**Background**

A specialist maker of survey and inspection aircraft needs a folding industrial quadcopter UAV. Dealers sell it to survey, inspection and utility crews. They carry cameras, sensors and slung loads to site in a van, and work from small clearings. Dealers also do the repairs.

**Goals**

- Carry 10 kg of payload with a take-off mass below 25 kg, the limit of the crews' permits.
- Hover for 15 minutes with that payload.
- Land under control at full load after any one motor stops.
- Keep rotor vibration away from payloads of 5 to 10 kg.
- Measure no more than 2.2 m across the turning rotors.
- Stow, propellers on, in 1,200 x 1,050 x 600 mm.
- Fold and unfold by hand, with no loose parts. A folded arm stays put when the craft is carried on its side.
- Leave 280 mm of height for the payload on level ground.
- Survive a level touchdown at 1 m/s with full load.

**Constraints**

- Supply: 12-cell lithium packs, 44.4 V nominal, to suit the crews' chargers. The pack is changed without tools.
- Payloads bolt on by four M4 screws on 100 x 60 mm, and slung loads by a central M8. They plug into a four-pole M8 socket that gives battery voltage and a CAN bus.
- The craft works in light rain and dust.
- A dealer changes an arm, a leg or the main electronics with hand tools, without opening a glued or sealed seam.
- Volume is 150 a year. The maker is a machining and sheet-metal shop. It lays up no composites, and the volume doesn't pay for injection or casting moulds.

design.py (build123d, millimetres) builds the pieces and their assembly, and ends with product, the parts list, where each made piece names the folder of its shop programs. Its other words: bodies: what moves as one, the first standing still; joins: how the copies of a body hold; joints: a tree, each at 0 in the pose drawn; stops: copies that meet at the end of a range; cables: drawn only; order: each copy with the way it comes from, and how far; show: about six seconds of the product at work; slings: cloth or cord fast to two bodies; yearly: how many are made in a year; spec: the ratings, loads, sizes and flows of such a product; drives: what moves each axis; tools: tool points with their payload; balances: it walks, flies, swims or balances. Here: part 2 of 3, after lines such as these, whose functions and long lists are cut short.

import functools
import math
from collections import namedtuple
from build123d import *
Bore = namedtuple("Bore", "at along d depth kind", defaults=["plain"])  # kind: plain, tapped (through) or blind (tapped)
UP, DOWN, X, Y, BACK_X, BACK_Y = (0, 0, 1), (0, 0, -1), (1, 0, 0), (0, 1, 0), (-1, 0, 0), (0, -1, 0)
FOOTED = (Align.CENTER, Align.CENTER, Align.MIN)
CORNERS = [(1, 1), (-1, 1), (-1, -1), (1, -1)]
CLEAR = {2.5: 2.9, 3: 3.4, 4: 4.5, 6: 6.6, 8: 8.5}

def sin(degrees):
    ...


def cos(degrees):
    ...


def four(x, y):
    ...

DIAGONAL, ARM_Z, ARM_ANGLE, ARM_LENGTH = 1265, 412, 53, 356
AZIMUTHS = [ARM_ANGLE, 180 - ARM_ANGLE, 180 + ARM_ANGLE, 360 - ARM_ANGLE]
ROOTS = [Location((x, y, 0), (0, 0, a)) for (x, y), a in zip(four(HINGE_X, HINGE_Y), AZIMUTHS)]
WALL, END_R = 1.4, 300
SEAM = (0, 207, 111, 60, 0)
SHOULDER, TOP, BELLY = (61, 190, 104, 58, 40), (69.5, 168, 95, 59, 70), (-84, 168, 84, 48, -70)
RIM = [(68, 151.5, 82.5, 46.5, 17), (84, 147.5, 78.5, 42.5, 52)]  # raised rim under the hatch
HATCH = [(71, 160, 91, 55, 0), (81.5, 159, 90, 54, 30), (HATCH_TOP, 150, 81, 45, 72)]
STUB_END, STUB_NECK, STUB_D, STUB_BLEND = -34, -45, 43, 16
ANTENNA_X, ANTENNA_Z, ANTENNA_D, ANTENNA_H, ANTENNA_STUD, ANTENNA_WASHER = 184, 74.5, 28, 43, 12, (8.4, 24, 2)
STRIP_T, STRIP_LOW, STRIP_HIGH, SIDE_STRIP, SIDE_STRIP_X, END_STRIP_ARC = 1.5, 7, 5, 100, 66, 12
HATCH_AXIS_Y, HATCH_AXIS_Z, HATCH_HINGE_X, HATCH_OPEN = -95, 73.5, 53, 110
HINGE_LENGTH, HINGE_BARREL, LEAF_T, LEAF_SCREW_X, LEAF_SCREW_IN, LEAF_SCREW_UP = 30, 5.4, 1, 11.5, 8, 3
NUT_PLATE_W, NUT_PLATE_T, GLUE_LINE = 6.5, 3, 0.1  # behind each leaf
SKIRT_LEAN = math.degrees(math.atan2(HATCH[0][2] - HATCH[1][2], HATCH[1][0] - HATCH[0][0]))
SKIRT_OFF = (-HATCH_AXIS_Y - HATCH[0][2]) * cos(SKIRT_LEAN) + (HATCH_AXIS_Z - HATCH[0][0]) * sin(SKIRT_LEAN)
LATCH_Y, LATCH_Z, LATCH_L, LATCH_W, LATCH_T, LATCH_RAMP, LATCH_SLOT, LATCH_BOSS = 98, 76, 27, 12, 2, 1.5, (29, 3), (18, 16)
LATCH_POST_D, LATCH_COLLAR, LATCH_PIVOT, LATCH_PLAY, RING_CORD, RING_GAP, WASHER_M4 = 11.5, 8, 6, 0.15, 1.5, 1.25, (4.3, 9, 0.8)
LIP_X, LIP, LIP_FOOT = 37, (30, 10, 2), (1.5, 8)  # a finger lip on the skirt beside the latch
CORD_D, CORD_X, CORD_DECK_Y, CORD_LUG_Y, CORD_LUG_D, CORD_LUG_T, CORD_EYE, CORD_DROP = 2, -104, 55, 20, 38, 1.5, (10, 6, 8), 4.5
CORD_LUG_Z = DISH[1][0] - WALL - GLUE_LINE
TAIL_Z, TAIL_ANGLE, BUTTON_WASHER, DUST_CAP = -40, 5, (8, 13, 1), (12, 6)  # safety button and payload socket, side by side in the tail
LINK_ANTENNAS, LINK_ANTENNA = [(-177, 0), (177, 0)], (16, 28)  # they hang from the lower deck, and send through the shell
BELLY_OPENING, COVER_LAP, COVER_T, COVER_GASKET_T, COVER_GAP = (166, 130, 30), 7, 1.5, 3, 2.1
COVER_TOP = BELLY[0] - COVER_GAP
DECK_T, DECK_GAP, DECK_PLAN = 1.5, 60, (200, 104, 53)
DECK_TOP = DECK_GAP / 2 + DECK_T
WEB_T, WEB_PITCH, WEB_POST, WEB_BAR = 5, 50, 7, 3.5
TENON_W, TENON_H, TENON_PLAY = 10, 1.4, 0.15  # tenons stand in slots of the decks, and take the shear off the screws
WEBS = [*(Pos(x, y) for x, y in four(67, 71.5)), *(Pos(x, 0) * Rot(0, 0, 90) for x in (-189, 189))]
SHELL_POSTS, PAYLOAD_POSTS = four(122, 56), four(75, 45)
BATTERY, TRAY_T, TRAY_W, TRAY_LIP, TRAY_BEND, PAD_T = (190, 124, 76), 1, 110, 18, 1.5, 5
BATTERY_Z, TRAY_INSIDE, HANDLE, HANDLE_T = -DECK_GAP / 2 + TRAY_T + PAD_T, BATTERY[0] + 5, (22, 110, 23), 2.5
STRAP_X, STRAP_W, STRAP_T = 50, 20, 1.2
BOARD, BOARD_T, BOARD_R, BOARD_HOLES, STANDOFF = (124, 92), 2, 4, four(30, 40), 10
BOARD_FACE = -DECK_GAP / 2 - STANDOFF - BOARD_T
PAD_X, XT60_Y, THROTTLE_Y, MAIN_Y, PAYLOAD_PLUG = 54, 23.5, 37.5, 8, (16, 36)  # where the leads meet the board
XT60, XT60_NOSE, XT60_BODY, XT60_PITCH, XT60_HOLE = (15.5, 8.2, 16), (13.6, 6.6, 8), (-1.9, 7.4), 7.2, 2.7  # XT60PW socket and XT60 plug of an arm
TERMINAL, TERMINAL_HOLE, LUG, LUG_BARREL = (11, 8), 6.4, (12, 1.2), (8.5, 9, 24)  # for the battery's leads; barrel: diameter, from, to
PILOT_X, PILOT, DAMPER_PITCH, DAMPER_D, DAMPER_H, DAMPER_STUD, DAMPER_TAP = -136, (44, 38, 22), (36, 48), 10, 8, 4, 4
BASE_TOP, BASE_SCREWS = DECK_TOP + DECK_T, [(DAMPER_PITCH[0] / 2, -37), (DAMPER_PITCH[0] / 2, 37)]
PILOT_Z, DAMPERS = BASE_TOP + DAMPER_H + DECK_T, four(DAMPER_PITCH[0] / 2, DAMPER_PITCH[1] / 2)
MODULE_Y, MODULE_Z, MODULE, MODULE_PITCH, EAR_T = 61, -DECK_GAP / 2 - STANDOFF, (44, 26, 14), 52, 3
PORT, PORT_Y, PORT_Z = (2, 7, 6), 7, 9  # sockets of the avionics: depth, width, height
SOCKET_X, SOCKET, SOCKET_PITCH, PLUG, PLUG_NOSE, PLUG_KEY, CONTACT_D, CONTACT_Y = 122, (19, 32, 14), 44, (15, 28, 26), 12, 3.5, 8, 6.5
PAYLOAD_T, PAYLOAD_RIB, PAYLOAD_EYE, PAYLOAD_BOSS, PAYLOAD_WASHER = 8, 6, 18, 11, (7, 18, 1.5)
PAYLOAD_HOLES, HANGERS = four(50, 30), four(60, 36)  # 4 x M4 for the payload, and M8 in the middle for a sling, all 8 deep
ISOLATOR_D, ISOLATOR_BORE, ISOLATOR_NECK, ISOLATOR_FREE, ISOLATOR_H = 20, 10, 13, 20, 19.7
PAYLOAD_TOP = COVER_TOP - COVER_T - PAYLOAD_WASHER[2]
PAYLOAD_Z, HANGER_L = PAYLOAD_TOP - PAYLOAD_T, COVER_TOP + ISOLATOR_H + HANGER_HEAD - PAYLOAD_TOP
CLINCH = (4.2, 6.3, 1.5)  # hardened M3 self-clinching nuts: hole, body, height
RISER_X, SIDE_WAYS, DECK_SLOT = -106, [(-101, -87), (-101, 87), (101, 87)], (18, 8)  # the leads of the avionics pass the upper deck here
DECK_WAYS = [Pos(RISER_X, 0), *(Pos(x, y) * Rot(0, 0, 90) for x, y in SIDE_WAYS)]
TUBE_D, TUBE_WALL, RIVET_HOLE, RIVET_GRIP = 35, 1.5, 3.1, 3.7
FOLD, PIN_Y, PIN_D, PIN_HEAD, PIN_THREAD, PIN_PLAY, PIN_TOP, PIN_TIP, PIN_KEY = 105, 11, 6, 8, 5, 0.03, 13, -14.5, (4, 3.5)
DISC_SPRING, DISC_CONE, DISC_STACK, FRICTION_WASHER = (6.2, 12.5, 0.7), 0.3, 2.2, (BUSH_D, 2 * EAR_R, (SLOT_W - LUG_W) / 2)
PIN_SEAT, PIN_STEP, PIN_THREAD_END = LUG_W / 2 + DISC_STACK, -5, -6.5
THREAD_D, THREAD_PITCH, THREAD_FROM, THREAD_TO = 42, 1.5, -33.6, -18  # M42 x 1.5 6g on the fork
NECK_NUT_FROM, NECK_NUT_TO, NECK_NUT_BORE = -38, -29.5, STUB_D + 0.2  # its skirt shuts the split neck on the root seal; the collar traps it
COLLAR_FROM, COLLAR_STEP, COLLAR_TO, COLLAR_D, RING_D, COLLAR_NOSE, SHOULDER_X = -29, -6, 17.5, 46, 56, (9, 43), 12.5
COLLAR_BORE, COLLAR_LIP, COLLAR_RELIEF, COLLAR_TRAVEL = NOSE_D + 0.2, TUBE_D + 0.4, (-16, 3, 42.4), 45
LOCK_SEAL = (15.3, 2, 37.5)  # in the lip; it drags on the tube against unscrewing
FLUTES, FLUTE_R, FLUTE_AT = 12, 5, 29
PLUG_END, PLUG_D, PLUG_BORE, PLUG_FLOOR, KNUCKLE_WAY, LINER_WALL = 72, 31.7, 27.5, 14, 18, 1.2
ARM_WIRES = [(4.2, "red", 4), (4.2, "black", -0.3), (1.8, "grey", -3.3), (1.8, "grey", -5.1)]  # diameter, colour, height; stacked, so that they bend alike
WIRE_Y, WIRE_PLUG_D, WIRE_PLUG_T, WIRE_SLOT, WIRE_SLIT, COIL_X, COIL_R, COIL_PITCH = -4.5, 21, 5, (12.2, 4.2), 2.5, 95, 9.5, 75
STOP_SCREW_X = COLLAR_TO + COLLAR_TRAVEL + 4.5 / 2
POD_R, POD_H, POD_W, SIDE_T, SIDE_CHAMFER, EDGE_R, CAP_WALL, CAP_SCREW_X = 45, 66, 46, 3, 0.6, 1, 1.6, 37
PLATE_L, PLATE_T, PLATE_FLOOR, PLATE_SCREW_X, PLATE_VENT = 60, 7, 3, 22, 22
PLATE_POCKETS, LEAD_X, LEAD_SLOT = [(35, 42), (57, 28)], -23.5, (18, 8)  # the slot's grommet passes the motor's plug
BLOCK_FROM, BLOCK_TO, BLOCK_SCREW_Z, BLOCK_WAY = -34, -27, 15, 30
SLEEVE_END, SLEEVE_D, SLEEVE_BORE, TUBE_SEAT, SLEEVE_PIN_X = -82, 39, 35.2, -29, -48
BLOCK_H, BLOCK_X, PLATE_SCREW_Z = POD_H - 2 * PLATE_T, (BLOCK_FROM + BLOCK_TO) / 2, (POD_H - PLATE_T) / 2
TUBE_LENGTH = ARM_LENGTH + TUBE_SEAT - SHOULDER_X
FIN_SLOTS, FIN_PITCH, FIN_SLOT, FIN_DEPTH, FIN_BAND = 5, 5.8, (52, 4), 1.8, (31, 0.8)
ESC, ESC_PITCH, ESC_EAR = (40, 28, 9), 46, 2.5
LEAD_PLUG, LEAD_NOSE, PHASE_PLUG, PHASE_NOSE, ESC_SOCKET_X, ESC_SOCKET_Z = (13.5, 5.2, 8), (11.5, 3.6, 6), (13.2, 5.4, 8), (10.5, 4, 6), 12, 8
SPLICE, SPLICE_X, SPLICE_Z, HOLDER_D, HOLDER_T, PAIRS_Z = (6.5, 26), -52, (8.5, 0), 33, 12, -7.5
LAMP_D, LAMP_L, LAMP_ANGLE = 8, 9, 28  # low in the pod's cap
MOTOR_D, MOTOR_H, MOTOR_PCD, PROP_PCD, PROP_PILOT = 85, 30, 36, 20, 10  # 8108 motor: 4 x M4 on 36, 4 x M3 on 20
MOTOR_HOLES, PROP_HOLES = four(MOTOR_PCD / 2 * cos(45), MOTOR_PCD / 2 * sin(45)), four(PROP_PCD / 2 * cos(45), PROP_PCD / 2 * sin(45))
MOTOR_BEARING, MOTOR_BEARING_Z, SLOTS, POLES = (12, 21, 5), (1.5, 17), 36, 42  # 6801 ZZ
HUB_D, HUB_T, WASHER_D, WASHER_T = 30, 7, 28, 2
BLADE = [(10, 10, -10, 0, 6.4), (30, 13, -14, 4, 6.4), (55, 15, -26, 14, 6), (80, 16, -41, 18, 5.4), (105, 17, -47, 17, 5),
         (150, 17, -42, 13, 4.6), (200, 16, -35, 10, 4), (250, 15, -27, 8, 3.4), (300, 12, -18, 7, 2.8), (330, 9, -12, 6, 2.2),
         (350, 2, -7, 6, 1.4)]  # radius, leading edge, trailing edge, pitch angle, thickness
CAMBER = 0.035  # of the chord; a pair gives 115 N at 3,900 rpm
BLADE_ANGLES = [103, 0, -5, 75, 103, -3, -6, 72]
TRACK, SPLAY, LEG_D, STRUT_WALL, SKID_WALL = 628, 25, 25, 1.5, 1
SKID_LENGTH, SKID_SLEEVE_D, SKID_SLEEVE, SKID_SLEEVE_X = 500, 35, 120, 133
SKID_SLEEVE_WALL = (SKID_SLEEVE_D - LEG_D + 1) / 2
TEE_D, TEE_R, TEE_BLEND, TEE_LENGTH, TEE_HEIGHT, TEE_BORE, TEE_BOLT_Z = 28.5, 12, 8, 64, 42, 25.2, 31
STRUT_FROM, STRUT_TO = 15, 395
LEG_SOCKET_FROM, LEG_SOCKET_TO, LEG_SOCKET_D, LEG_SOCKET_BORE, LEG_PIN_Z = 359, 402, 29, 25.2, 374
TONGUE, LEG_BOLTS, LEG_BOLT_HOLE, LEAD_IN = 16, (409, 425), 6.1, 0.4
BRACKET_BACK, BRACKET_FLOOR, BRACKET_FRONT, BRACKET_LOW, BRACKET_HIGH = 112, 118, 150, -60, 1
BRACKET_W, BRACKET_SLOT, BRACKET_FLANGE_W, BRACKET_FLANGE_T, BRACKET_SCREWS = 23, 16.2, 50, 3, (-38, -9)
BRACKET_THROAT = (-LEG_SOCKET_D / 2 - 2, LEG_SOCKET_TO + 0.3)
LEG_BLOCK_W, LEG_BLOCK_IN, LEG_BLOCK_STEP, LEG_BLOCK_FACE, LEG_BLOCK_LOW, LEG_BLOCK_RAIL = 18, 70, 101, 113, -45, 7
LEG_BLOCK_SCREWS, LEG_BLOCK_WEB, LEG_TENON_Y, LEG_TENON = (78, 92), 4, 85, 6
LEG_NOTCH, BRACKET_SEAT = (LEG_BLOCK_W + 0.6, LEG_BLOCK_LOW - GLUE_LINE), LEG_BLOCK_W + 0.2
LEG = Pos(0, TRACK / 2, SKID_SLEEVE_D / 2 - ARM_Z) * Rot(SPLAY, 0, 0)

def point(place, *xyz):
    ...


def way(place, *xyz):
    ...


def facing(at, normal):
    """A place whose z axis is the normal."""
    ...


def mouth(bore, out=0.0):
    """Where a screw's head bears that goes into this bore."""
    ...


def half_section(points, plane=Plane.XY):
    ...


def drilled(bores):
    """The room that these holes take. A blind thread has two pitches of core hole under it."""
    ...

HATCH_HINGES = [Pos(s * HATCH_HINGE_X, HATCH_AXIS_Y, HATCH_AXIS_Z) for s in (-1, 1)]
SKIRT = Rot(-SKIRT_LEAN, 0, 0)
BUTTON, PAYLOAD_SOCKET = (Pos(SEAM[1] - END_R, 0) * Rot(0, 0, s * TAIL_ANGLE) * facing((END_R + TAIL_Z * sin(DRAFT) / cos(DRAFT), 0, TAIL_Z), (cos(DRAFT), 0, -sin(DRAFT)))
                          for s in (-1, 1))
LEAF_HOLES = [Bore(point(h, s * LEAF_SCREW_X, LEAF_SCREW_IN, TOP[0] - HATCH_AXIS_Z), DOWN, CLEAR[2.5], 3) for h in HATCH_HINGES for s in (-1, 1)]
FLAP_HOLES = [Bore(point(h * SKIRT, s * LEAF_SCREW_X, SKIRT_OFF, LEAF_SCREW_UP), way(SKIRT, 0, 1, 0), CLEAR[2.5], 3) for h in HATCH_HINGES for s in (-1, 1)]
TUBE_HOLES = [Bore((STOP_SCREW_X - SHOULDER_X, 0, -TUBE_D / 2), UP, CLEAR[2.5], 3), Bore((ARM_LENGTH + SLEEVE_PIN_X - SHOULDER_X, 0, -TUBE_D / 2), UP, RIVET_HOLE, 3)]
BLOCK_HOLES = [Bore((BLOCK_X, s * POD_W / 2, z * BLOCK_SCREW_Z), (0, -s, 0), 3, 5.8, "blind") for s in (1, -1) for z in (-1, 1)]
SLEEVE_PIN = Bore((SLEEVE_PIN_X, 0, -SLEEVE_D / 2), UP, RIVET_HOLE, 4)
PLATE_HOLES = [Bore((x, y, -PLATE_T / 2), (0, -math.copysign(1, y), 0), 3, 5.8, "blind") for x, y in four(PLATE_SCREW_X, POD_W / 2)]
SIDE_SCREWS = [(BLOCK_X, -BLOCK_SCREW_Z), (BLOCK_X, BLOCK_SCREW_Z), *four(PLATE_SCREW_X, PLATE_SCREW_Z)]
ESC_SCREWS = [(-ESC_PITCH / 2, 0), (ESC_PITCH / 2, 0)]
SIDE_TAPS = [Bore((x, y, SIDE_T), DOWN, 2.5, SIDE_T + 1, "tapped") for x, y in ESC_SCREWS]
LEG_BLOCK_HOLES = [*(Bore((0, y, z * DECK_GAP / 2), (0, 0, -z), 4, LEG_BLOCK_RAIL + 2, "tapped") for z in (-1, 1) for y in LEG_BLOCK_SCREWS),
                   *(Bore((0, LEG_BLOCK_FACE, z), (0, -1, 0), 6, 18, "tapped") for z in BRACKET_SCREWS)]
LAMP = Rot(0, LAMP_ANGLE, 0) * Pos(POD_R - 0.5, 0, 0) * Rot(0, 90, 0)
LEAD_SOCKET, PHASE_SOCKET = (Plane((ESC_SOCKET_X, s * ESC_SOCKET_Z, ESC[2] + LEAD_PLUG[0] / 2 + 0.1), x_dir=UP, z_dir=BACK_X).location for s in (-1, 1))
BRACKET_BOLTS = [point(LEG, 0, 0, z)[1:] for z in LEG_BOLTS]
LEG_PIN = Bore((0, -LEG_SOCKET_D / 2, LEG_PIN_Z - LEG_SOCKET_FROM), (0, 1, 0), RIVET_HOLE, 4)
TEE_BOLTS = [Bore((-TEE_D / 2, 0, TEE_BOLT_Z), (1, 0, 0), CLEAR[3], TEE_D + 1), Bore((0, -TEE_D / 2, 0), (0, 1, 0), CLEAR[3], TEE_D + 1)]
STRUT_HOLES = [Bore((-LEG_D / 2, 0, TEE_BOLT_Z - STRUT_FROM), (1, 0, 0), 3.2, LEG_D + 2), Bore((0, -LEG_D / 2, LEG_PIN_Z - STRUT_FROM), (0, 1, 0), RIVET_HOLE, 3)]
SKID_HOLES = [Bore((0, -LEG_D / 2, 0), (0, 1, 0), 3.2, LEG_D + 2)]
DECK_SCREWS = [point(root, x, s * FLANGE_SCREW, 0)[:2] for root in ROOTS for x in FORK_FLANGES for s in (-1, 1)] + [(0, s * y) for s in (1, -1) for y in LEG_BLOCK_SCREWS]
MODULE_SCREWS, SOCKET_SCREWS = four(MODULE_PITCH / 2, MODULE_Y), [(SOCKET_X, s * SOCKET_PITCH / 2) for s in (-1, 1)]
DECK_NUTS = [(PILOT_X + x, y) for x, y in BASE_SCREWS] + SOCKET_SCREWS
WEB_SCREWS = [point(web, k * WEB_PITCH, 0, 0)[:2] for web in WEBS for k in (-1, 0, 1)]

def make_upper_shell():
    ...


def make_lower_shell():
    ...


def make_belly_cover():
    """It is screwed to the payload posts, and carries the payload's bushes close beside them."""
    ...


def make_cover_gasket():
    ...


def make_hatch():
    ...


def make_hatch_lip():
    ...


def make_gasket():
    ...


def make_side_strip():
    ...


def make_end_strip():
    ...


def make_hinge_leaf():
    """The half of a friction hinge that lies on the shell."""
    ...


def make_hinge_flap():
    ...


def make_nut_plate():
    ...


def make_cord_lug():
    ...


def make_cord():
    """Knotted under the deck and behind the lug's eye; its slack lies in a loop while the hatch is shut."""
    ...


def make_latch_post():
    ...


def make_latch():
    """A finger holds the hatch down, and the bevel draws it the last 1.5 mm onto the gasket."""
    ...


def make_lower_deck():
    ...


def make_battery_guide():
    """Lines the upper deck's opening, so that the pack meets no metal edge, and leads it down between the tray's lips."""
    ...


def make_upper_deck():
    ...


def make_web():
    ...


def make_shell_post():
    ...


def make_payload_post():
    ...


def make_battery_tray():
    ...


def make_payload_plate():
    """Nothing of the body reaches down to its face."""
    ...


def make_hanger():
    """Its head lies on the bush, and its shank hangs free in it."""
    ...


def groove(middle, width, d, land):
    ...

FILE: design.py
def make_lead_liner():
    """Lines the knuckle's way with rounded rims, on which the leads slide as the arm folds."""
    with BuildPart() as part:
        with BuildSketch(Plane.XZ):
            with Locations((KNUCKLE_WAY / 2 - GLUE_LINE, 0.3)):
                RectangleRounded(LINER_WALL, PLUG_FLOOR + 1, 0.55, align=(Align.MAX, Align.MIN))
        revolve(axis=Axis.Z)
    return part.part


PIN_OUTLINE = [(PIN_TIP, PIN_THREAD / 2 - 0.5), (PIN_TIP + 0.5, PIN_THREAD / 2), (PIN_STEP, PIN_THREAD / 2), (PIN_STEP + 0.5, (PIN_D - PIN_PLAY) / 2),
               (PIN_SEAT, (PIN_D - PIN_PLAY) / 2), (PIN_SEAT, (PIN_HEAD - PIN_PLAY) / 2), (PIN_TOP, (PIN_HEAD - PIN_PLAY) / 2)]


def make_hinge_pin():
    """Its head is the journal in the fork's upper ear."""
    flats, depth = PIN_KEY
    with BuildPart() as part:
        revolve(half_section([(0, PIN_TIP), *((r, z) for z, r in PIN_OUTLINE), (0, PIN_TOP)], Plane.XZ), Axis.Z)
        chamfer(part.edges().sort_by(Axis.Z)[-1], 0.3)
        with BuildSketch(Plane.XY.offset(PIN_TOP)):
            RegularPolygon(flats / 2, 6, major_radius=False)
        extrude(amount=-depth, mode=Mode.SUBTRACT)
        add(drilled([Bore((0, 0, PIN_TOP), DOWN, flats - 0.05, depth + 0.5)]), mode=Mode.SUBTRACT)
    return part.part


NECK_NUT_OUTSIDE = [(NECK_NUT_FROM, COLLAR_D / 2 - 0.3), (NECK_NUT_FROM + 0.3, COLLAR_D / 2), (NECK_NUT_TO, COLLAR_D / 2)]
NECK_NUT_SKIRT = [(NECK_NUT_FROM, NECK_NUT_BORE / 2 + 0.7), (NECK_NUT_FROM + 1.5, NECK_NUT_BORE / 2), (STUB_END, NECK_NUT_BORE / 2)]


def make_neck_nut():
    with BuildPart() as part:
        revolve(half_section([*NECK_NUT_OUTSIDE, (NECK_NUT_TO, THREAD_D / 2), (STUB_END, THREAD_D / 2), *reversed(NECK_NUT_SKIRT)]), Axis.X)
    return part.part


COLLAR_OUTSIDE = [(COLLAR_FROM, COLLAR_D / 2 - 0.3), (COLLAR_FROM + 0.3, COLLAR_D / 2), (COLLAR_STEP, COLLAR_D / 2), (COLLAR_STEP, RING_D / 2 - 1.5),
                  (COLLAR_STEP + 1.5, RING_D / 2), (COLLAR_NOSE[0], RING_D / 2), (COLLAR_TO, COLLAR_NOSE[1] / 2)]
COLLAR_THREAD_END = COLLAR_RELIEF[0] - COLLAR_RELIEF[1] / 2


def make_collar():
    inside = [(COLLAR_FROM, THREAD_D / 2), (COLLAR_THREAD_END, THREAD_D / 2), *groove(*COLLAR_RELIEF, COLLAR_BORE)[1:], (SHOULDER_X, COLLAR_BORE / 2),
              (SHOULDER_X, COLLAR_LIP / 2), *groove(*LOCK_SEAL, COLLAR_LIP), (COLLAR_TO, COLLAR_LIP / 2)]
    with BuildPart() as part:
        revolve(half_section(COLLAR_OUTSIDE + inside[::-1]), Axis.X)
        with BuildSketch(Plane.YZ):
            with PolarLocations(FLUTE_AT, FLUTES):
                Circle(FLUTE_R)
        extrude(amount=COLLAR_TO + 1, both=True, mode=Mode.SUBTRACT)
    return part.part


def tube(d, wall, plane, length, holes):
    with BuildPart() as part:
        with BuildSketch(plane):
            Circle(d / 2)
            Circle(d / 2 - wall, mode=Mode.SUBTRACT)
        extrude(amount=length)
        if holes:
            add(drilled(holes), mode=Mode.SUBTRACT)
    return part.part


def make_arm_tube():
    return tube(TUBE_D, TUBE_WALL, Plane.YZ, TUBE_LENGTH, TUBE_HOLES)


def make_wire_plug():
    """Grips the arm's leads in the fork's nose, and keeps spray out of the body. They are laid in through its slit, which shuts in the bore."""
    with BuildPart() as part:
        with BuildSketch():
            Circle(WIRE_PLUG_D / 2)
            with Locations((WIRE_Y, 0)):
                SlotOverall(*WIRE_SLOT, rotation=90, mode=Mode.SUBTRACT)
                Rectangle(WIRE_PLUG_D, WIRE_SLIT, align=(Align.MAX, Align.CENTER), mode=Mode.SUBTRACT)
        extrude(amount=WIRE_PLUG_T)
    return part.part


def make_splice_holder():
    """The splices and the two throttle pairs are laid in through its slit, which shuts in the tube."""
    with BuildPart() as part:
        with BuildSketch():
            Circle(HOLDER_D / 2)
            with Locations(*((0, z) for z in SPLICE_Z)):
                Circle(SPLICE[0] / 2 - 0.2, mode=Mode.SUBTRACT)
            with Locations((0, PAIRS_Z)):
                Circle(ARM_WIRES[-1][0], mode=Mode.SUBTRACT)
            with Locations((0, SPLICE_Z[0])):
                Rectangle(WIRE_SLIT, HOLDER_D, align=(Align.CENTER, Align.MAX), mode=Mode.SUBTRACT)
        extrude(amount=HOLDER_T)
    return part.part


def make_disc_spring():
    """Drawn at its free height, which is more than its room."""
    bore, outside, thickness = DISC_SPRING
    with BuildPart() as part:
        revolve(half_section([(outside / 2, 0), (outside / 2, thickness), (bore / 2, thickness + DISC_CONE), (bore / 2, DISC_CONE)], Plane.XZ), Axis.Z)
    return part.part


# ---- Pod
def make_pod_socket():
    with BuildPart() as part:
        with BuildSketch(Plane.YZ.offset(BLOCK_FROM)):
            RectangleRounded(POD_W, BLOCK_H, EDGE_R)
        extrude(amount=BLOCK_TO - BLOCK_FROM)
        with BuildSketch(Plane.YZ.offset(SLEEVE_END)):
            Circle(SLEEVE_D / 2)
        extrude(amount=BLOCK_FROM - SLEEVE_END)
        add(drilled([Bore((SLEEVE_END, 0, 0), (1, 0, 0), SLEEVE_BORE, TUBE_SEAT - SLEEVE_END), Bore((TUBE_SEAT, 0, 0), (1, 0, 0), BLOCK_WAY, 5)]), mode=Mode.SUBTRACT)
        chamfer(part.edges().group_by(Axis.X)[0], 0.4)
        add(drilled([*BLOCK_HOLES, SLEEVE_PIN]), mode=Mode.SUBTRACT)
    return part.part


def plate_pocket():
    with BuildSketch() as sketch:
        for size in PLATE_POCKETS:
            RectangleRounded(*size, 3.2)
    return sketch.sketch


def make_motor_plate():
    with BuildPart() as part:
        with BuildSketch():
            RectangleRounded(PLATE_L, POD_W, EDGE_R)
            Circle(PLATE_VENT / 2, mode=Mode.SUBTRACT)
            with Locations(*MOTOR_HOLES):
                Circle(CLEAR[4] / 2, mode=Mode.SUBTRACT)
            with Locations((LEAD_X, 0)):
                SlotOverall(*LEAD_SLOT, rotation=90, mode=Mode.SUBTRACT)
        extrude(amount=-PLATE_T)
        extrude(plate_pocket().moved(Pos(0, 0, -PLATE_FLOOR)), PLATE_T, dir=DOWN, mode=Mode.SUBTRACT)
        add(drilled(PLATE_HOLES), mode=Mode.SUBTRACT)
    return part.part


FIN_PLACES = [((k - (FIN_SLOTS - 1) / 2) * FIN_PITCH, 0) for k in range(FIN_SLOTS)]


def make_pod_side():
    """A wall of the pod, and the heat sink of one speed controller."""
    with BuildPart() as part:
        with BuildSketch():
            Circle(POD_R)
            Rectangle(3 * POD_R, POD_H, mode=Mode.INTERSECT)
        extrude(amount=SIDE_T)
        chamfer(part.edges().group_by(Axis.Z)[-1], SIDE_CHAMFER)
        with BuildSketch(Plane.XY.offset(SIDE_T)):
            Rectangle(FIN_BAND[0], 2 * POD_H)
        extrude(amount=-FIN_BAND[1], mode=Mode.SUBTRACT)
        with BuildSketch(Plane.XY.offset(SIDE_T)):
            with Locations(*FIN_PLACES):
                SlotOverall(*FIN_SLOT, rotation=90)
        extrude(amount=-FIN_DEPTH, mode=Mode.SUBTRACT)
        with Locations(*SIDE_SCREWS, (CAP_SCREW_X, 0)):
            Hole(CLEAR[3] / 2)
        add(drilled(SIDE_TAPS), mode=Mode.SUBTRACT)
    return part.part


def make_pod_cap():
    r, half, back = POD_R - 0.5, POD_W / 2, PLATE_L / 2 + 0.2
    with BuildPart() as part:
        with BuildSketch(Plane.XZ):
            Circle(r)
            with Locations((back, 0)):
                Rectangle(r, POD_H - 2, align=(Align.MIN, Align.CENTER), mode=Mode.INTERSECT)
        extrude(amount=half, both=True)
        with BuildSketch(Plane.XZ):
            Circle(r - CAP_WALL)
        extrude(amount=half - CAP_WALL, both=True, mode=Mode.SUBTRACT)
        for s in (-1, 1):
            with BuildSketch(Plane.XZ.offset(s * half)):
                with Locations((CAP_SCREW_X + 1.5, 0)):
                    SlotOverall(10, 7)
            extrude(amount=-s * 9)
        add(drilled([Bore((CAP_SCREW_X, s * half, 0), (0, -s, 0), 2.3, 10) for s in (-1, 1)]), mode=Mode.SUBTRACT)
        add(drilled([Bore(point(LAMP, 0, 0, 0), way(LAMP, 0, 0, -1), LAMP_D + 2 * GLUE_LINE, 3)]), mode=Mode.SUBTRACT)
    return part.part


def make_prop_washer():
    with BuildPart() as part:
        with BuildSketch():
            Circle(WASHER_D / 2)
            Circle(PROP_PILOT / 2, mode=Mode.SUBTRACT)
            with Locations(*PROP_HOLES):
                Circle(CLEAR[3] / 2, mode=Mode.SUBTRACT)
        extrude(amount=WASHER_T)
    return part.part


# ---- Legs
def leg_block_profile(top):
    outline = [(LEG_BLOCK_IN, -top), (LEG_BLOCK_STEP, -top), (LEG_BLOCK_STEP, LEG_BLOCK_LOW), (LEG_BLOCK_FACE, LEG_BLOCK_LOW),
               (LEG_BLOCK_FACE, -1), (DECK_PLAN[1], -1), (DECK_PLAN[1], top), (LEG_BLOCK_IN, top)]
    with BuildSketch() as sketch:
        Polygon(*outline, align=None)
        fillet([v for v in sketch.vertices() if (v.X, v.Y) == (DECK_PLAN[1], -1)], 3)
    return sketch.sketch


def leg_block_pocket():
    with BuildSketch() as sketch:
        with Locations(((LEG_BLOCK_IN + LEG_BLOCK_STEP) / 2, 0)):
            RectangleRounded(LEG_BLOCK_STEP - LEG_BLOCK_IN - 6, DECK_GAP - 2 * LEG_BLOCK_RAIL, 3.2)
    return sketch.sketch


def make_leg_block():
    with BuildPart() as part:
        extrude(Plane.YZ * leg_block_profile(DECK_GAP / 2), LEG_BLOCK_W / 2, both=True)
        with Locations((0, LEG_TENON_Y, 0)):
            Box(LEG_BLOCK_W, LEG_TENON, DECK_GAP + 2 * TENON_H)
        extrude(Plane.YZ.offset(LEG_BLOCK_W / 2) * leg_block_pocket(), LEG_BLOCK_WEB - LEG_BLOCK_W, mode=Mode.SUBTRACT)
        add(drilled(LEG_BLOCK_HOLES), mode=Mode.SUBTRACT)
    return part.part


def bracket_profile():
    """The cheeks step back round the leg's socket."""
    back, step = BRACKET_THROAT
    nose, throat = point(LEG, 0, 6, step)[1:], point(LEG, 0, back, step)[1:]
    heel = (throat[0] + (throat[1] - BRACKET_LOW) * sin(SPLAY) / cos(SPLAY), BRACKET_LOW)
    with BuildSketch() as sketch:
        Polygon((BRACKET_BACK, BRACKET_LOW), heel, throat, nose, (BRACKET_FRONT, BRACKET_HIGH), (BRACKET_BACK, BRACKET_HIGH), align=None)
        fillet([v for v in sketch.vertices() if v.X > BRACKET_FLOOR], 4.2)
    return sketch.sketch


def make_leg_bracket():
    height = BRACKET_HIGH - BRACKET_LOW
    with BuildPart() as part:
        extrude(Plane.YZ * bracket_profile(), BRACKET_W / 2, both=True)
        with Locations((0, BRACKET_BACK, BRACKET_LOW)):
            Box(BRACKET_FLANGE_W, BRACKET_FLANGE_T, height, align=(Align.CENTER, Align.MIN, Align.MIN))
            Box(BRACKET_SEAT, LEG_BLOCK_FACE - BRACKET_BACK, height, align=(Align.CENTER, Align.MIN, Align.MIN), mode=Mode.SUBTRACT)
        with Locations((0, BRACKET_FLOOR, BRACKET_LOW)):
            Box(BRACKET_SLOT, height, height, align=(Align.CENTER, Align.MIN, Align.MIN), mode=Mode.SUBTRACT)
        with Locations(*(facing((0, y, z), (1, 0, 0)) for y, z in BRACKET_BOLTS)):
            Hole(LEG_BOLT_HOLE / 2)
        with Locations(*(facing((0, BRACKET_FLOOR, z), (0, 1, 0)) for z in BRACKET_SCREWS)):
            Hole(CLEAR[6] / 2)
    return part.part


def tongue_profile():
    with BuildSketch() as sketch:
        with Locations((0, LEG_BOLTS[1] - LEG_SOCKET_FROM)):
            Circle(TONGUE / 2)
            Rectangle(TONGUE, LEG_BOLTS[1] - LEG_SOCKET_TO, align=(Align.CENTER, Align.MAX))
    return sketch.sketch


def make_leg_socket():
    with BuildPart() as part:
        Cylinder(LEG_SOCKET_D / 2, LEG_SOCKET_TO - LEG_SOCKET_FROM, align=FOOTED)
        add(drilled([Bore((0, 0, 0), UP, LEG_SOCKET_BORE, STRUT_TO - LEG_SOCKET_FROM)]), mode=Mode.SUBTRACT)
        chamfer(part.edges().group_by(Axis.Z)[0], 0.4)
        extrude(Plane.YZ * tongue_profile(), TONGUE / 2, both=True)
        with Locations(*(facing((0, 0, z - LEG_SOCKET_FROM), (1, 0, 0)) for z in LEG_BOLTS)):
            Hole(LEG_BOLT_HOLE / 2)
        add(drilled([LEG_PIN]), mode=Mode.SUBTRACT)
    return part.part


def make_strut():
    return tube(LEG_D, STRUT_WALL, Plane.XY, STRUT_TO - STRUT_FROM, STRUT_HOLES)


def make_skid():
    return tube(LEG_D, SKID_WALL, Plane.YZ.offset(-SKID_LENGTH / 2), SKID_LENGTH, SKID_HOLES)


def make_skid_sleeve():
    return tube(SKID_SLEEVE_D, SKID_SLEEVE_WALL, Plane.YZ, SKID_SLEEVE, [])


def tee_profile():
    with BuildSketch() as sketch:
        Rectangle(TEE_LENGTH, TEE_D)
        Rectangle(TEE_D, TEE_HEIGHT, align=(Align.CENTER, Align.MIN))
        fillet([v for v in sketch.vertices() if abs(v.X) < TEE_LENGTH / 2 - 1 and 0 < v.Y < TEE_HEIGHT - 1], TEE_BLEND)
    return sketch.sketch


def tee_flanks(edges, up):
    """The edges of the outline that aren't one of its three ends."""
    return [e for e in edges if abs(e.center().X) < TEE_LENGTH / 2 - 1 and e.center().dot(Vector(up)) < TEE_HEIGHT - 1]


def make_tee():
    with BuildPart() as part:
        extrude(Plane.XZ * tee_profile(), TEE_D / 2, both=True)
        sides = part.edges().group_by(Axis.Y)
        fillet(tee_flanks(sides[0] + sides[-1], UP), TEE_R)
        Cylinder(TEE_BORE / 2, TEE_LENGTH, rotation=(0, 90, 0), mode=Mode.SUBTRACT)
        add(drilled([Bore((0, 0, TEE_HEIGHT), DOWN, TEE_BORE, TEE_HEIGHT - STRUT_FROM)]), mode=Mode.SUBTRACT)
        chamfer([e for e in part.edges().filter_by(GeomType.CIRCLE) if e.is_closed and abs(e.arc_center.Z - STRUT_FROM) > 1], LEAD_IN)
        add(drilled(TEE_BOLTS), mode=Mode.SUBTRACT)
    return part.part


def vents(inner, outer, count, spoke):
    with BuildSketch() as sketch:
        Circle(outer)
        Circle(inner, mode=Mode.SUBTRACT)
        with PolarLocations((inner + outer) / 2, count, start_angle=180 / count):
            Rectangle(outer, spoke, mode=Mode.SUBTRACT)
    return sketch.sketch


def make_motor_base():
    seat, (low, high), width = MOTOR_BEARING[1] / 2, MOTOR_BEARING_Z, MOTOR_BEARING[2]
    outline = [(seat, 0), (38, 0), (41, 2), (41, 3.5), (22, 3.5), (22, 7), (14, 7), (14, high + width), (seat, high + width),
               (seat, high), (seat - 1.2, high), (seat - 1.2, low + width), (seat, low + width)]
    with BuildPart() as part:
        revolve(half_section(outline, Plane.XZ), Axis.Z)
        extrude(vents(23, 36, 8, 4), 4, dir=UP, mode=Mode.SUBTRACT)
        with Locations(*MOTOR_HOLES):
            Hole(2)
    return part.part


def make_motor_stator():
    with BuildPart() as part:
        with BuildSketch(Plane.XY.offset(10)):
            Circle(26)
            Circle(14, mode=Mode.SUBTRACT)
            with PolarLocations(32, SLOTS):
                Rectangle(14, 2.4)
            with PolarLocations(38.3, SLOTS):
                Rectangle(1.4, 5.4)
        extrude(amount=8)
        with BuildSketch(Plane.XY.offset(7.5)):  # coils
            with PolarLocations(30.5, SLOTS):
                Rectangle(12, 4)
        extrude(amount=13)
    return part.part


def make_motor_bearing():
    bore, outside, width = MOTOR_BEARING
    with BuildPart() as part:
        Cylinder(outside / 2, width, align=FOOTED)
        Hole(bore / 2 + 0.01)
    return part.part


def make_motor_bell():
    r, shaft, (low, high) = MOTOR_D / 2, MOTOR_BEARING[0] / 2, MOTOR_BEARING_Z
    top = high + MOTOR_BEARING[2]
    outline = [(0, 0.5), (shaft + 1.2, 0.5), (shaft + 1.2, low), (shaft, low), (shaft, top), (shaft + 1.2, top), (shaft + 1.2, top + 1), (r - 1.2, top + 1),
               (r - 1.2, 4.5), (r, 4.5), (r, 24), (r - 2, 26), (HUB_D / 2 + 2, 27), (HUB_D / 2, MOTOR_H), (PROP_PILOT / 2, MOTOR_H),
               (PROP_PILOT / 2, MOTOR_H + 5), (0, MOTOR_H + 5)]
    with BuildPart() as part:
        revolve(half_section(outline, Plane.XZ), Axis.Z)
        extrude(vents(25, 38, 10, 6).moved(Pos(0, 0, top)), 8, dir=UP, mode=Mode.SUBTRACT)
        add(drilled([Bore((x, y, MOTOR_H), DOWN, 3, 6.2) for x, y in PROP_HOLES]), mode=Mode.SUBTRACT)
    return part.part


def make_motor_magnets():
    with BuildPart() as part:
        with BuildSketch(Plane.XY.offset(8)):
            Circle(MOTOR_D / 2 - 1.2)
            Circle(MOTOR_D / 2 - 1.7, mode=Mode.SUBTRACT)
            with PolarLocations(MOTOR_D / 2 - 2.2, POLES):
                Rectangle(1.6, 4.8)
        extrude(amount=12)
    return part.part


def airfoil(radius, lead, trail, pitch, thickness, spin):
    arch = 4 / 3 * CAMBER * (lead - trail) if radius > HUB_D else 0

    def at(share, height):
        y = lead + (trail - lead) * share
        return Vector(radius, spin * y, height * thickness + (arch if height else 0) + (y - lead / 2) * sin(pitch) / cos(pitch))

    nose, tail = at(0, 0), at(1, 0)
    return Face(Wire([Edge.make_bezier(nose, at(0.08, 0.8), at(0.6, 0.6), tail), Edge.make_bezier(tail, at(0.6, -0.45), at(0.08, -0.75), nose)]))


def make_propeller(spin):
    with BuildPart() as part:
        blade = loft([airfoil(*row, spin) for row in BLADE])
        add(blade.rotate(Axis.Z, 180))
        Cylinder(HUB_D / 2, HUB_T)
        Hole(PROP_PILOT / 2 + 0.02)
        with Locations(*PROP_HOLES):
            Hole(1.55)
    return part.part


def eared_box(size, pitch, ear, hole):
    """A potted unit with a fixing ear at each end."""
    with BuildPart() as part:
        Box(*size, align=FOOTED)
        fillet(part.edges().filter_by(Axis.Z), 2)
        with BuildSketch():
            SlotOverall(pitch + 2 * hole, 3 * hole)
            with GridLocations(pitch, 0, 2, 1):
                Circle(hole / 2, mode=Mode.SUBTRACT)
        extrude(amount=ear)
    return part.part


def keyed(length, width, key):
    """The outline of a plug that goes in one way round only."""
    with BuildSketch() as sketch:
        Rectangle(length, width)
        chamfer(sketch.vertices().group_by(Axis.X)[-1], key)
    return sketch.sketch


def make_speed_controller():
    with BuildPart() as part:
        add(eared_box(ESC, ESC_PITCH, ESC_EAR, CLEAR[2.5]))
        for socket, plug, nose in ((LEAD_SOCKET, LEAD_PLUG, LEAD_NOSE), (PHASE_SOCKET, PHASE_PLUG, PHASE_NOSE)):
            with Locations(socket):
                Box(2 * (socket.position.Z - ESC[2]), plug[1], nose[2] + 3, align=FOOTED)
            extrude(keyed(*nose[:2], 1).moved(socket), nose[2] + 0.5, mode=Mode.SUBTRACT)
    return part.part


def make_lead_plug():
    with BuildPart() as part:
        Box(*LEAD_PLUG, align=(Align.CENTER, Align.CENTER, Align.MAX))
        extrude(keyed(LEAD_NOSE[0] + 0.04, LEAD_NOSE[1] + 0.04, 1), LEAD_NOSE[2])
    return part.part


def make_phase_plug():
    with BuildPart() as part:
        with BuildSketch():
            SlotOverall(*PHASE_PLUG[:2])
        extrude(amount=-PHASE_PLUG[2])
        extrude(keyed(PHASE_NOSE[0] + 0.04, PHASE_NOSE[1] + 0.04, 1), PHASE_NOSE[2])
    return part.part


def make_splice():
    with BuildPart() as part:
        Cylinder(SPLICE[0] / 2, SPLICE[1], align=FOOTED)
        chamfer(part.edges().filter_by(GeomType.CIRCLE), 0.4)
    return part.part


XT60_MOUTH = Plane((XT60_BODY[1], 0, XT60[1] / 2), x_dir=BACK_Y, z_dir=X).location  # the chamfered side is minus

def make_arm_socket():
    """It lies on the board, with its nose over the edge."""
    with BuildPart() as part:
        extrude(keyed(*XT60[:2], 2.5).moved(XT60_MOUTH), XT60_BODY[0] - XT60_BODY[1])
        extrude(keyed(*XT60_NOSE[:2], 2).moved(XT60_MOUTH), XT60_NOSE[2])
        with GridLocations(0, XT60_PITCH, 1, 2):
            Cylinder(XT60_HOLE / 2 - 0.05, BOARD_T + 0.5, align=(Align.CENTER, Align.CENTER, Align.MAX))
    return part.part


def make_arm_plug():
    with BuildPart() as part:
        extrude(keyed(*XT60[:2], 2.5), XT60[2])
        extrude(keyed(XT60_NOSE[0] - 0.04, XT60_NOSE[1] - 0.04, 2), XT60_NOSE[2] + 0.5, mode=Mode.SUBTRACT)
    return part.part


def make_terminal():
    with BuildPart() as part:
        Cylinder(TERMINAL[0] / 2, TERMINAL[1], align=FOOTED)
        Cylinder(TERMINAL_HOLE / 2 - 0.05, BOARD_T, align=(Align.CENTER, Align.CENTER, Align.MAX))
        add(drilled([Bore((0, 0, TERMINAL[1]), DOWN, 5, TERMINAL[1])]), mode=Mode.SUBTRACT)
    return part.part


def make_lug():
    (width, thickness), (d, start, end) = LUG, LUG_BARREL
    with BuildPart() as part:
        with BuildSketch():
            SlotCenterPoint((width / 4, 0), (0, 0), width)
            Circle(5.3 / 2, mode=Mode.SUBTRACT)
        extrude(amount=thickness)
        with BuildSketch(Plane.YZ.offset(start)):
            with Locations((0, d / 2 - 0.2)):
                Circle(d / 2)
        extrude(amount=end - start)
    return part.part


def make_lamp():
    r = LAMP_D / 2
    with BuildPart() as part:
        revolve(half_section([(0, -LAMP_L), (r, -LAMP_L), (r, 0), (r + 1, 0), (r + 1, 0.6), (r - 1, 1.4), (0, 1.6)], Plane.XZ), Axis.Z)
    return part.part


def make_module():
    with BuildPart() as part:
        add(eared_box(MODULE, MODULE_PITCH, EAR_T, CLEAR[3]))
        with Locations(*((x, y, PORT_Z) for x, y in four(MODULE[0] / 2, PORT_Y))):
            Box(2 * PORT[0], *PORT[1:], mode=Mode.SUBTRACT)
    return part.part


def make_flight_controller():
    with BuildPart() as part:
        Box(*PILOT, align=FOOTED)
        fillet(part.edges().filter_by(Axis.Z), 3)
        chamfer(part.edges().group_by(Axis.Z)[-1], 1.5)
        with Locations(*(Pos(x, y, PILOT[2] / 2) * Rot(0, 0, a) for x, y, a in ((PILOT[0] / 2, 0, 0), (0, PILOT[1] / 2, 90), (0, -PILOT[1] / 2, 90)))):
            Box(2 * PORT[0], 2 * PORT[1], PORT[2], mode=Mode.SUBTRACT)
    return part.part


def make_battery():
    with BuildPart() as part:
        Box(*BATTERY, align=FOOTED)
        fillet(part.edges(), 4)
        with BuildSketch(Plane.YZ):  # carry handle
            with Locations((0, BATTERY[2])):
                RectangleRounded(HANDLE[1], 2 * HANDLE[2], 10)
                RectangleRounded(HANDLE[1] - 2 * HANDLE_T, 2 * (HANDLE[2] - HANDLE_T), 10 - HANDLE_T, mode=Mode.SUBTRACT)
        extrude(amount=HANDLE[0] / 2, both=True)
    return part.part


def make_strap():
    height = BATTERY_Z + BATTERY[2] + DECK_TOP
    with BuildPart() as part:
        with BuildSketch(Plane.YZ):
            with Locations((0, height / 2)):
                RectangleRounded(BATTERY[1] + 2 * STRAP_T, height + 2 * STRAP_T, 2)
                RectangleRounded(BATTERY[1], height, 0.8, mode=Mode.SUBTRACT)
            with Locations((20, height + STRAP_T)):  # buckle
                Rectangle(24, 4, align=(Align.CENTER, Align.MIN))
        extrude(amount=STRAP_W / 2, both=True)
    return part.part


def make_battery_socket():
    """The aircraft's half: two sprung pins, sunk in a keyed shroud."""
    with BuildPart() as part:
        with BuildSketch():
            RectangleRounded(*SOCKET[:2], 3)
        extrude(amount=-SOCKET[2])
        with BuildSketch():
            RectangleRounded(SOCKET[0] + 4, SOCKET_PITCH + 8, 3)
            with GridLocations(0, SOCKET_PITCH, 1, 2):
                Circle(CLEAR[3] / 2, mode=Mode.SUBTRACT)
        extrude(amount=EAR_T)
        extrude(keyed(PLUG[1], PLUG[0], PLUG_KEY).moved(Location((0, 0, EAR_T), (0, 0, 90))), -PLUG_NOSE, mode=Mode.SUBTRACT)
        with Locations(*((0, s * CONTACT_Y, EAR_T - PLUG_NOSE) for s in (-1, 1))):
            Cylinder(CONTACT_D / 2 + 0.03, PLUG_NOSE - 2, align=FOOTED)
    return part.part


def make_battery_plug():
    """The pack's half, which is always live: its two contacts lie deep in the keyed nose."""
    with BuildPart() as part:
        with BuildSketch():
            RectangleRounded(*PLUG[:2], 3)
        extrude(amount=PLUG[2])
        extrude(keyed(PLUG[1] - 0.4, PLUG[0] - 0.4, PLUG_KEY).moved(Rot(0, 0, 90)), -PLUG_NOSE)
        add(drilled([Bore((0, s * CONTACT_Y, -PLUG_NOSE), UP, CONTACT_D, PLUG_NOSE) for s in (-1, 1)]), mode=Mode.SUBTRACT)
    return part.part


def make_skid_plug():
    """Its three ribs are 0.8 over the tube's bore when free; drawn as they sit"""
    bore, head = LEG_D / 2 - SKID_WALL, SKID_SLEEVE_X + SKID_SLEEVE - SKID_LENGTH / 2
    barbs = [p for x in (-2, -5, -8) for p in ((x, bore - 0.6), (x, bore + 0.05), (x - 1.5, bore - 0.6))] + [(-11, bore - 0.6)]
    outline = [(head + 0.5, 0), (head + 0.5, 9), (head - 0.5, LEG_D / 2), (0, LEG_D / 2), (0, bore - 0.6), *barbs, (-11, bore - 1.8), (1, bore - 1.8), (1, 0)]
    with BuildPart() as part:
        revolve(half_section(outline), Axis.X)
    return part.part


def grommet(length, width, panel):
    with BuildPart() as part:
        for grow, height in ((0.2, panel), (1.1, -0.8)):
            with BuildSketch():
                SlotOverall(length + grow, width + grow, rotation=90)
                SlotOverall(length - 3, width - 1.9, rotation=90, mode=Mode.SUBTRACT)
            extrude(amount=height)
    return part.part


def make_motor_grommet():
    return grommet(*LEAD_SLOT, PLATE_FLOOR)


def make_deck_grommet():
    return grommet(*DECK_SLOT, DECK_T)


def antenna(d, height):
    with BuildPart() as part:
        Cone(d / 2, d / 2 - 0.5, height, align=FOOTED)
        fillet(part.edges().sort_by(Axis.Z)[-1], 3)
        Cylinder(4, ANTENNA_STUD, align=(Align.CENTER, Align.CENTER, Align.MAX))
    return part.part


def make_antenna():
    return antenna(ANTENNA_D, ANTENNA_H)


def make_link_antenna():
    return antenna(*LINK_ANTENNA)


def make_payload_socket():
    """An M8 round connector (IEC 61076-2-104)."""
    with BuildPart() as part:
        revolve(half_section([(0, -ANTENNA_STUD), (4, -ANTENNA_STUD), (4, 0), (6, 0), (6, 2), (5, 2), (5, 7), (3.5, 7), (3.5, 2), (0, 2)], Plane.XZ), Axis.Z)
    return part.part


def make_dust_cap():
    d, height = DUST_CAP
    with BuildPart() as part:
        Cylinder(d / 2, height, align=FOOTED)
        fillet(part.edges().sort_by(Axis.Z)[-1], 0.8)
        Cylinder(d / 2 - 1.25, height - 1, align=FOOTED, mode=Mode.SUBTRACT)
    return part.part


def make_button():
    with BuildPart() as part:
        revolve(half_section([(0, -16), (4, -16), (4, 0), (6, 0), (6, 1), (5, 1.8), (3.4, 1.8), (3.4, 3), (0, 3)], Plane.XZ), Axis.Z)
    return part.part


def make_damper():
    """A gel mount, 10 x 8: an M3 stud below, a tapped hole above."""
    with BuildPart() as part:
        Cylinder(DAMPER_D / 2, DAMPER_H, align=FOOTED)
        Cylinder(3 / 2, DAMPER_STUD, align=(Align.CENTER, Align.CENTER, Align.MAX))
        add(drilled([Bore((0, 0, DAMPER_H), DOWN, 3, DAMPER_TAP)]), mode=Mode.SUBTRACT)
    return part.part


def make_isolator():
    """Drawn at its free height, which is more than its room."""
    with BuildPart() as part:
        Cylinder(ISOLATOR_D / 2, ISOLATOR_FREE, align=FOOTED)
        Cylinder(ISOLATOR_NECK / 2, COVER_T - 0.1, align=(Align.CENTER, Align.CENTER, Align.MAX))
        Hole(ISOLATOR_BORE / 2)
    return part.part


# ---- Standard parts
HEADS = {"ISO4762": {2.5: (4.5, 2.5), 3: (5.5, 3), 4: (7, 4), 6: (10, 6)}, "ISO7380": {2.5: (4.7, 1.4), 3: (5.7, 1.65), 4: (7.6, 2.2), 5: (9.5, 2.75), 6: (10.5, 3.3)}, "TAPPING": {2.9: (5.5, 2.4)}}
KEYS = {2.5: 2, 2.9: 2, 3: 2.5, 4: 3, 5: 3.5, 6: 5}
NUTS = {"ISO10511 M3": (3, 5.5, 4), "ISO10511 M4": (4, 7, 5), "ISO7040 M6": (6, 10, 7), "ISO4035 M8": (8, 13, 4)}


@functools.cache
def make_screw(name):
    standard, size = name.split()
    d, length = map(float, size.lstrip("M").split("x"))
    head, high = HEADS[standard][d]
    crown = [(head / 2, high * 0.9), (head * 0.45, high)] if standard == "ISO4762" else [(head / 2, high * 0.15), (head * 0.45, high * 0.45), (head * 0.25, high)]
    with BuildPart() as part:
        revolve(half_section([(0, -length), (d * 0.38, -length), (d / 2, d * 0.12 - length), (d / 2, 0), (head / 2, 0), *crown, (0, high)], Plane.XZ), Axis.Z)
        with BuildSketch(Plane.XY.offset(high)):
            RegularPolygon((KEYS[d] - 0.5 * (standard == "ISO7380")) / 2, 6, major_radius=False)
        extrude(amount=-high * 0.55, mode=Mode.SUBTRACT)
    return part.part


def make_nut(name):
    d, flats, high = NUTS[name]
    with BuildPart() as part:
        with BuildSketch():
            RegularPolygon(flats / 2, 6, major_radius=False)
            Circle(d / 2, mode=Mode.SUBTRACT)
        extrude(amount=high)
    return part.part


def make_ring(bore, outside, height):
    with BuildPart() as part:
        Cylinder(outside / 2, height, align=FOOTED)
        Hole(bore / 2)
    return part.part


def make_o_ring(bore, cord):
    with BuildPart() as part:
        Torus((bore + cord) / 2, cord / 2)
    return part.part


def make_clinch_nut():
    hole, body, high = CLINCH
    with BuildPart() as part:
        Cylinder(body / 2, high, align=FOOTED)
        Cylinder(hole / 2, 0.9, align=(Align.CENTER, Align.CENTER, Align.MAX))
        Hole(3 / 2)
    return part.part


def make_rivet():
    outline = [(0, 1.8), (1.8, 1.2), (2.6, 0), (1.5, 0), (1.5, -RIVET_GRIP), (2.6, -RIVET_GRIP), (1.8, -RIVET_GRIP - 1.2), (0, -RIVET_GRIP - 1.8)]
    with BuildPart() as part:
        revolve(half_section(outline, Plane.XZ), Axis.Z)
    return part.part


# ---- Places
BODY, OVER, ALONG_X = Pos(0, 0, ARM_Z), Rot(180, 0, 0), Rot(0, 90, 0)
ARMS = [BODY * root for root in ROOTS]
PODS = [arm * Pos(ARM_LENGTH, 0, 0) for arm in ARMS]
DRIVES = [pod * turn for pod in PODS for turn in (Location(), OVER)]  # upper, then lower
MOTORS = [drive * Pos(0, 0, POD_H / 2) for drive in DRIVES]
ROTORS = [motor * Rot(0, 0, (angle - AZIMUTHS[k // 2]) * (-1) ** k) for k, (motor, angle) in enumerate(zip(MOTORS, BLADE_ANGLES))]
HUBS = [rotor * Pos(0, 0, MOTOR_H + HUB_T / 2) * (OVER if k % 2 else Location()) for k, rotor in enumerate(ROTORS)]
POD_SIDES = [drive * Pos(0, POD_W / 2, 0) * Rot(-90, 0, 0) for drive in DRIVES]
LEAD_PLUGS, PHASE_PLUGS = ([side * OVER * socket for side in POD_SIDES] for socket in (LEAD_SOCKET, PHASE_SOCKET))
PINS = [arm * Pos(0, PIN_Y, 0) for arm in ARMS]
FLANKS = [BODY, BODY * Rot(0, 0, 180)]
ARM_SOCKETS = [BODY * Pos(sx * PAD_X, sy * XT60_Y, BOARD_FACE) * Rot(0, 0, 90 - 90 * sx) * OVER for sx, sy in CORNERS]
TERMINALS = [BODY * Pos(PAD_X, s * MAIN_Y, BOARD_FACE) * OVER for s in (1, -1)]
PILOT_PLACE, TAIL = BODY * Pos(PILOT_X, 0, 0), [BODY * BUTTON, BODY * PAYLOAD_SOCKET]
LEGS = [flank * LEG for flank in FLANKS]


def heads(points, z, turn=Location()):
    return [BODY * Pos(x, y, z) * turn for x, y in points]


# Screws that have no lock nut carry a nylon locking patch; liquid threadlocker would craze the shells.
SCREWS = {
    "Lower deck screw": ("ISO7380 M4x8", heads(DECK_SCREWS, -DECK_TOP, OVER)),
    "Upper deck screw": ("ISO7380 M4x8", heads(DECK_SCREWS, DECK_TOP)),
    "Web screw": ("ISO7380 M3x8", heads(WEB_SCREWS, -DECK_TOP, OVER) + heads(WEB_SCREWS, DECK_TOP)),
    "Post screw": ("ISO7380 M3x8", heads(SHELL_POSTS, DECK_GAP / 2, OVER) + heads(SHELL_POSTS, RIM[1][0]) + heads(SHELL_POSTS, -DECK_GAP / 2) + heads(SHELL_POSTS, BELLY[0], OVER)),
    "Tray screw": ("ISO7380 M4x10", heads(PAYLOAD_POSTS, TRAY_T - DECK_GAP / 2)),
    "Board screw": ("ISO7380 M3x8", heads(BOARD_HOLES, BOARD_FACE, OVER)),
    "Terminal screw": ("ISO7380 M5x8", [terminal * Pos(0, 0, TERMINAL[1] + LUG[1]) for terminal in TERMINALS]),
    "Module screw": ("ISO7380 M3x8", heads(MODULE_SCREWS, MODULE_Z - EAR_T, OVER)),
    "Socket screw": ("ISO7380 M3x6", heads(SOCKET_SCREWS, DECK_TOP + EAR_T)),
    "Base screw": ("ISO7380 M3x5", [PILOT_PLACE * Pos(x, y, BASE_TOP) for x, y in BASE_SCREWS]),
    "Damper screw": ("ISO7380 M3x5", [PILOT_PLACE * Pos(x, y, PILOT_Z) for x, y in DAMPERS]),
    "Cover screw": ("ISO7380 M4x8", heads(PAYLOAD_POSTS, COVER_TOP - COVER_T, OVER)),
    "Payload screw": ("ISO7380 M4x30", heads(HANGERS, PAYLOAD_TOP + HANGER_L)),
    "Latch screw": ("ISO7380 M4x18", heads([(0, LATCH_Y)], TOP[0] - WALL - WASHER_M4[2], OVER)),
    "Hinge screw": ("ISO7380 M2.5x6", [BODY * mouth(hole, LEAF_T) for hole in LEAF_HOLES + FLAP_HOLES]),
    "Stop screw": ("ISO4762 M2.5x4", [arm * Pos(STOP_SCREW_X, 0, -TUBE_D / 2) * OVER for arm in ARMS]),
    "Motor screw": ("ISO4762 M4x8", [motor * Pos(x, y, -PLATE_FLOOR) * OVER for motor in MOTORS for x, y in MOTOR_HOLES]),
    "Propeller screw": ("ISO7380 M3x14", [rotor * Pos(x, y, MOTOR_H + HUB_T + WASHER_T) for rotor in ROTORS for x, y in PROP_HOLES]),
    "Side screw": ("ISO7380 M3x8", [side * Pos(x, y, SIDE_T) for side in POD_SIDES for x, y in SIDE_SCREWS]),
    "Controller screw": ("ISO4762 M2.5x5", [side * Pos(x, y, -ESC_EAR) * OVER for side in POD_SIDES for x, y in ESC_SCREWS]),
    "Cap screw": ("TAPPING 2.9x9.5", [side * Pos(CAP_SCREW_X, 0, SIDE_T) for side in POD_SIDES]),
    "Bracket screw": ("ISO4762 M6x16", [flank * facing((0, BRACKET_FLOOR, z), (0, 1, 0)) for flank in FLANKS for z in BRACKET_SCREWS]),
    "Leg bolt": ("ISO7380 M6x35", [leg * facing((BRACKET_W / 2, 0, z), (1, 0, 0)) for leg in LEGS for z in LEG_BOLTS]),
    "Tee bolt": ("ISO7380 M3x35", [leg * mouth(bolt) * Pos(0, 0, -TEE_D) * OVER for leg in LEGS for bolt in TEE_BOLTS]),
}
NUT_PLACES = {
    "Leg nut": ("ISO7040 M6", [bolt * Pos(0, 0, -BRACKET_W) * OVER for bolt in SCREWS["Leg bolt"][1]]),
    "Tee nut": ("ISO10511 M3", [bolt * Pos(0, 0, -TEE_D) * OVER for bolt in SCREWS["Tee bolt"][1]]),
    "Latch nut": ("ISO10511 M4", heads([(0, LATCH_Y)], LATCH_Z + LATCH_T + WASHER_M4[2])),
    "Panel nut": ("ISO4035 M8", heads([(-ANTENNA_X, 0), (ANTENNA_X, 0)], ANTENNA_Z - WALL - ANTENNA_WASHER[2], OVER)
                  + [place * Pos(0, 0, -WALL - BUTTON_WASHER[2]) * OVER for place in TAIL] + heads(LINK_ANTENNAS, -DECK_GAP / 2)),
}
RIVETS = [pod * mouth(SLEEVE_PIN) for pod in PODS] + [leg * Pos(0, 0, LEG_SOCKET_FROM) * mouth(LEG_PIN) for leg in LEGS]
NUT_PLATES = [*(BODY * h * Pos(0, LEAF_SCREW_IN, TOP[0] - HATCH_AXIS_Z - WALL - GLUE_LINE) * OVER for h in HATCH_HINGES),
              *(BODY * h * SKIRT * Pos(0, SKIRT_OFF + WALL + GLUE_LINE, LEAF_SCREW_UP) * Rot(-90, 0, 0) for h in HATCH_HINGES)]
HATCH_LIP = BODY * Pos(LIP_X, HATCH[0][2], HATCH[0][0]) * Rot(SKIRT_LEAN, 0, 0) * Pos(0, GLUE_LINE, 0.2)
SLEEVES = [leg * Rot(0, 0, turn) * Pos(SKID_SLEEVE_X, 0, 0) for leg in LEGS for turn in (0, 180)]


def copies(piece, places):
    return [place * piece for place in places]


def screws(name):
    return copies(make_screw(SCREWS[name][0]), SCREWS[name][1])


def nuts(name):
    return copies(make_nut(NUT_PLACES[name][0]), NUT_PLACES[name][1])


if __name__ == "__main__":
    assembly = Compound(children=[
        BODY * make_upper_shell(),  # Upper shell-1
        BODY * make_lower_shell(),  # Lower shell-1
        *copies(make_side_strip(), [flank * Pos(s * SIDE_STRIP_X, SEAM[2] - WALL, 0) * Rot(0, 0, 90) for flank in FLANKS for s in (-1, 1)]),  # Side strip
        *copies(make_end_strip(), [flank * Pos(SEAM[1] - WALL, 0, 0) for flank in FLANKS]),  # End strip
        BODY * make_hatch(),  # Hatch-1
        HATCH_LIP * make_hatch_lip(),  # Hatch lip-1
        BODY * Pos(0, 0, RIM[1][0]) * make_gasket(),  # Gasket-1
        *copies(make_hinge_leaf(), [BODY * hinge for hinge in HATCH_HINGES]),  # Hinge leaf
        *copies(make_hinge_flap(), [BODY * hinge * SKIRT for hinge in HATCH_HINGES]),  # Hinge flap
        *copies(make_nut_plate(), NUT_PLATES),  # Nut plate
        BODY * Pos(CORD_X, CORD_LUG_Y, CORD_LUG_Z) * make_cord_lug(),  # Cord lug-1
        BODY * Pos(CORD_X, 0, 0) * make_cord(),  # Hatch cord-1
        BODY * Pos(0, LATCH_Y, TOP[0]) * make_latch_post(),  # Latch post-1
        BODY * Pos(0, LATCH_Y, LATCH_Z) * make_latch(),  # Latch-1
        BODY * Pos(0, LATCH_Y, LATCH_Z - RING_GAP / 2) * make_o_ring(LATCH_COLLAR, RING_CORD),  # Latch ring-1
        *copies(make_ring(*WASHER_M4), [BODY * Pos(0, LATCH_Y, z) for z in (TOP[0] - WALL - WASHER_M4[2], LATCH_Z + LATCH_T)]),  # Latch washer
        *copies(make_ring(*ANTENNA_WASHER), heads([(-ANTENNA_X, 0), (ANTENNA_X, 0)], ANTENNA_Z - WALL, OVER)),  # Antenna washer
        *copies(make_antenna(), heads([(-ANTENNA_X, 0), (ANTENNA_X, 0)], ANTENNA_Z)),  # Antenna
        *copies(make_link_antenna(), heads(LINK_ANTENNAS, -DECK_TOP, OVER)),  # Link antenna
        BODY * PAYLOAD_SOCKET * make_payload_socket(),  # Payload socket-1
        BODY * PAYLOAD_SOCKET * Pos(0, 0, 2) * make_dust_cap(),  # Dust cap-1
        BODY * BUTTON * make_button(),  # Safety button-1
        *copies(make_ring(*BUTTON_WASHER), [place * Pos(0, 0, -WALL) * OVER for place in TAIL]),  # Button washer
        BODY * Pos(0, 0, -DECK_TOP) * make_lower_deck(),  # Lower deck-1
        BODY * Pos(0, 0, DECK_GAP / 2) * make_upper_deck(),  # Upper deck-1
        *copies(make_web(), [BODY * web * Pos(0, WEB_T / 2, 0) * Rot(90, 0, 0) for web in WEBS]),  # Deck web
        *copies(make_shell_post(), heads(SHELL_POSTS, DECK_TOP) + heads(SHELL_POSTS, -DECK_TOP, OVER)),  # Shell post
        *copies(make_payload_post(), heads(PAYLOAD_POSTS, COVER_TOP)),  # Payload post
        BODY * Pos(0, 0, COVER_TOP - COVER_T) * make_belly_cover(),  # Belly cover-1
        BODY * Pos(0, 0, COVER_TOP) * make_cover_gasket(),  # Cover gasket-1
        *copies(make_isolator(), heads(HANGERS, COVER_TOP)),  # Payload isolator
        *copies(make_hanger(), heads(HANGERS, PAYLOAD_TOP)),  # Payload hanger
        *copies(make_ring(*PAYLOAD_WASHER), heads(HANGERS, PAYLOAD_TOP)),  # Payload washer
        BODY * Pos(0, 0, PAYLOAD_Z) * make_payload_plate(),  # Payload plate-1
        *copies(make_clinch_nut(), heads(DECK_NUTS, DECK_GAP / 2, OVER) + [PILOT_PLACE * Pos(x, y, DECK_TOP) * OVER for x, y in DAMPERS]),  # Deck nut
        *copies(make_deck_grommet(), [BODY * place * Pos(0, 0, DECK_TOP) * OVER for place in DECK_WAYS]),  # Deck grommet
        BODY * Pos(0, 0, DECK_TOP) * make_battery_guide(),  # Battery guide-1
        BODY * Pos(0, 0, -DECK_GAP / 2) * make_battery_tray(),  # Battery tray-1
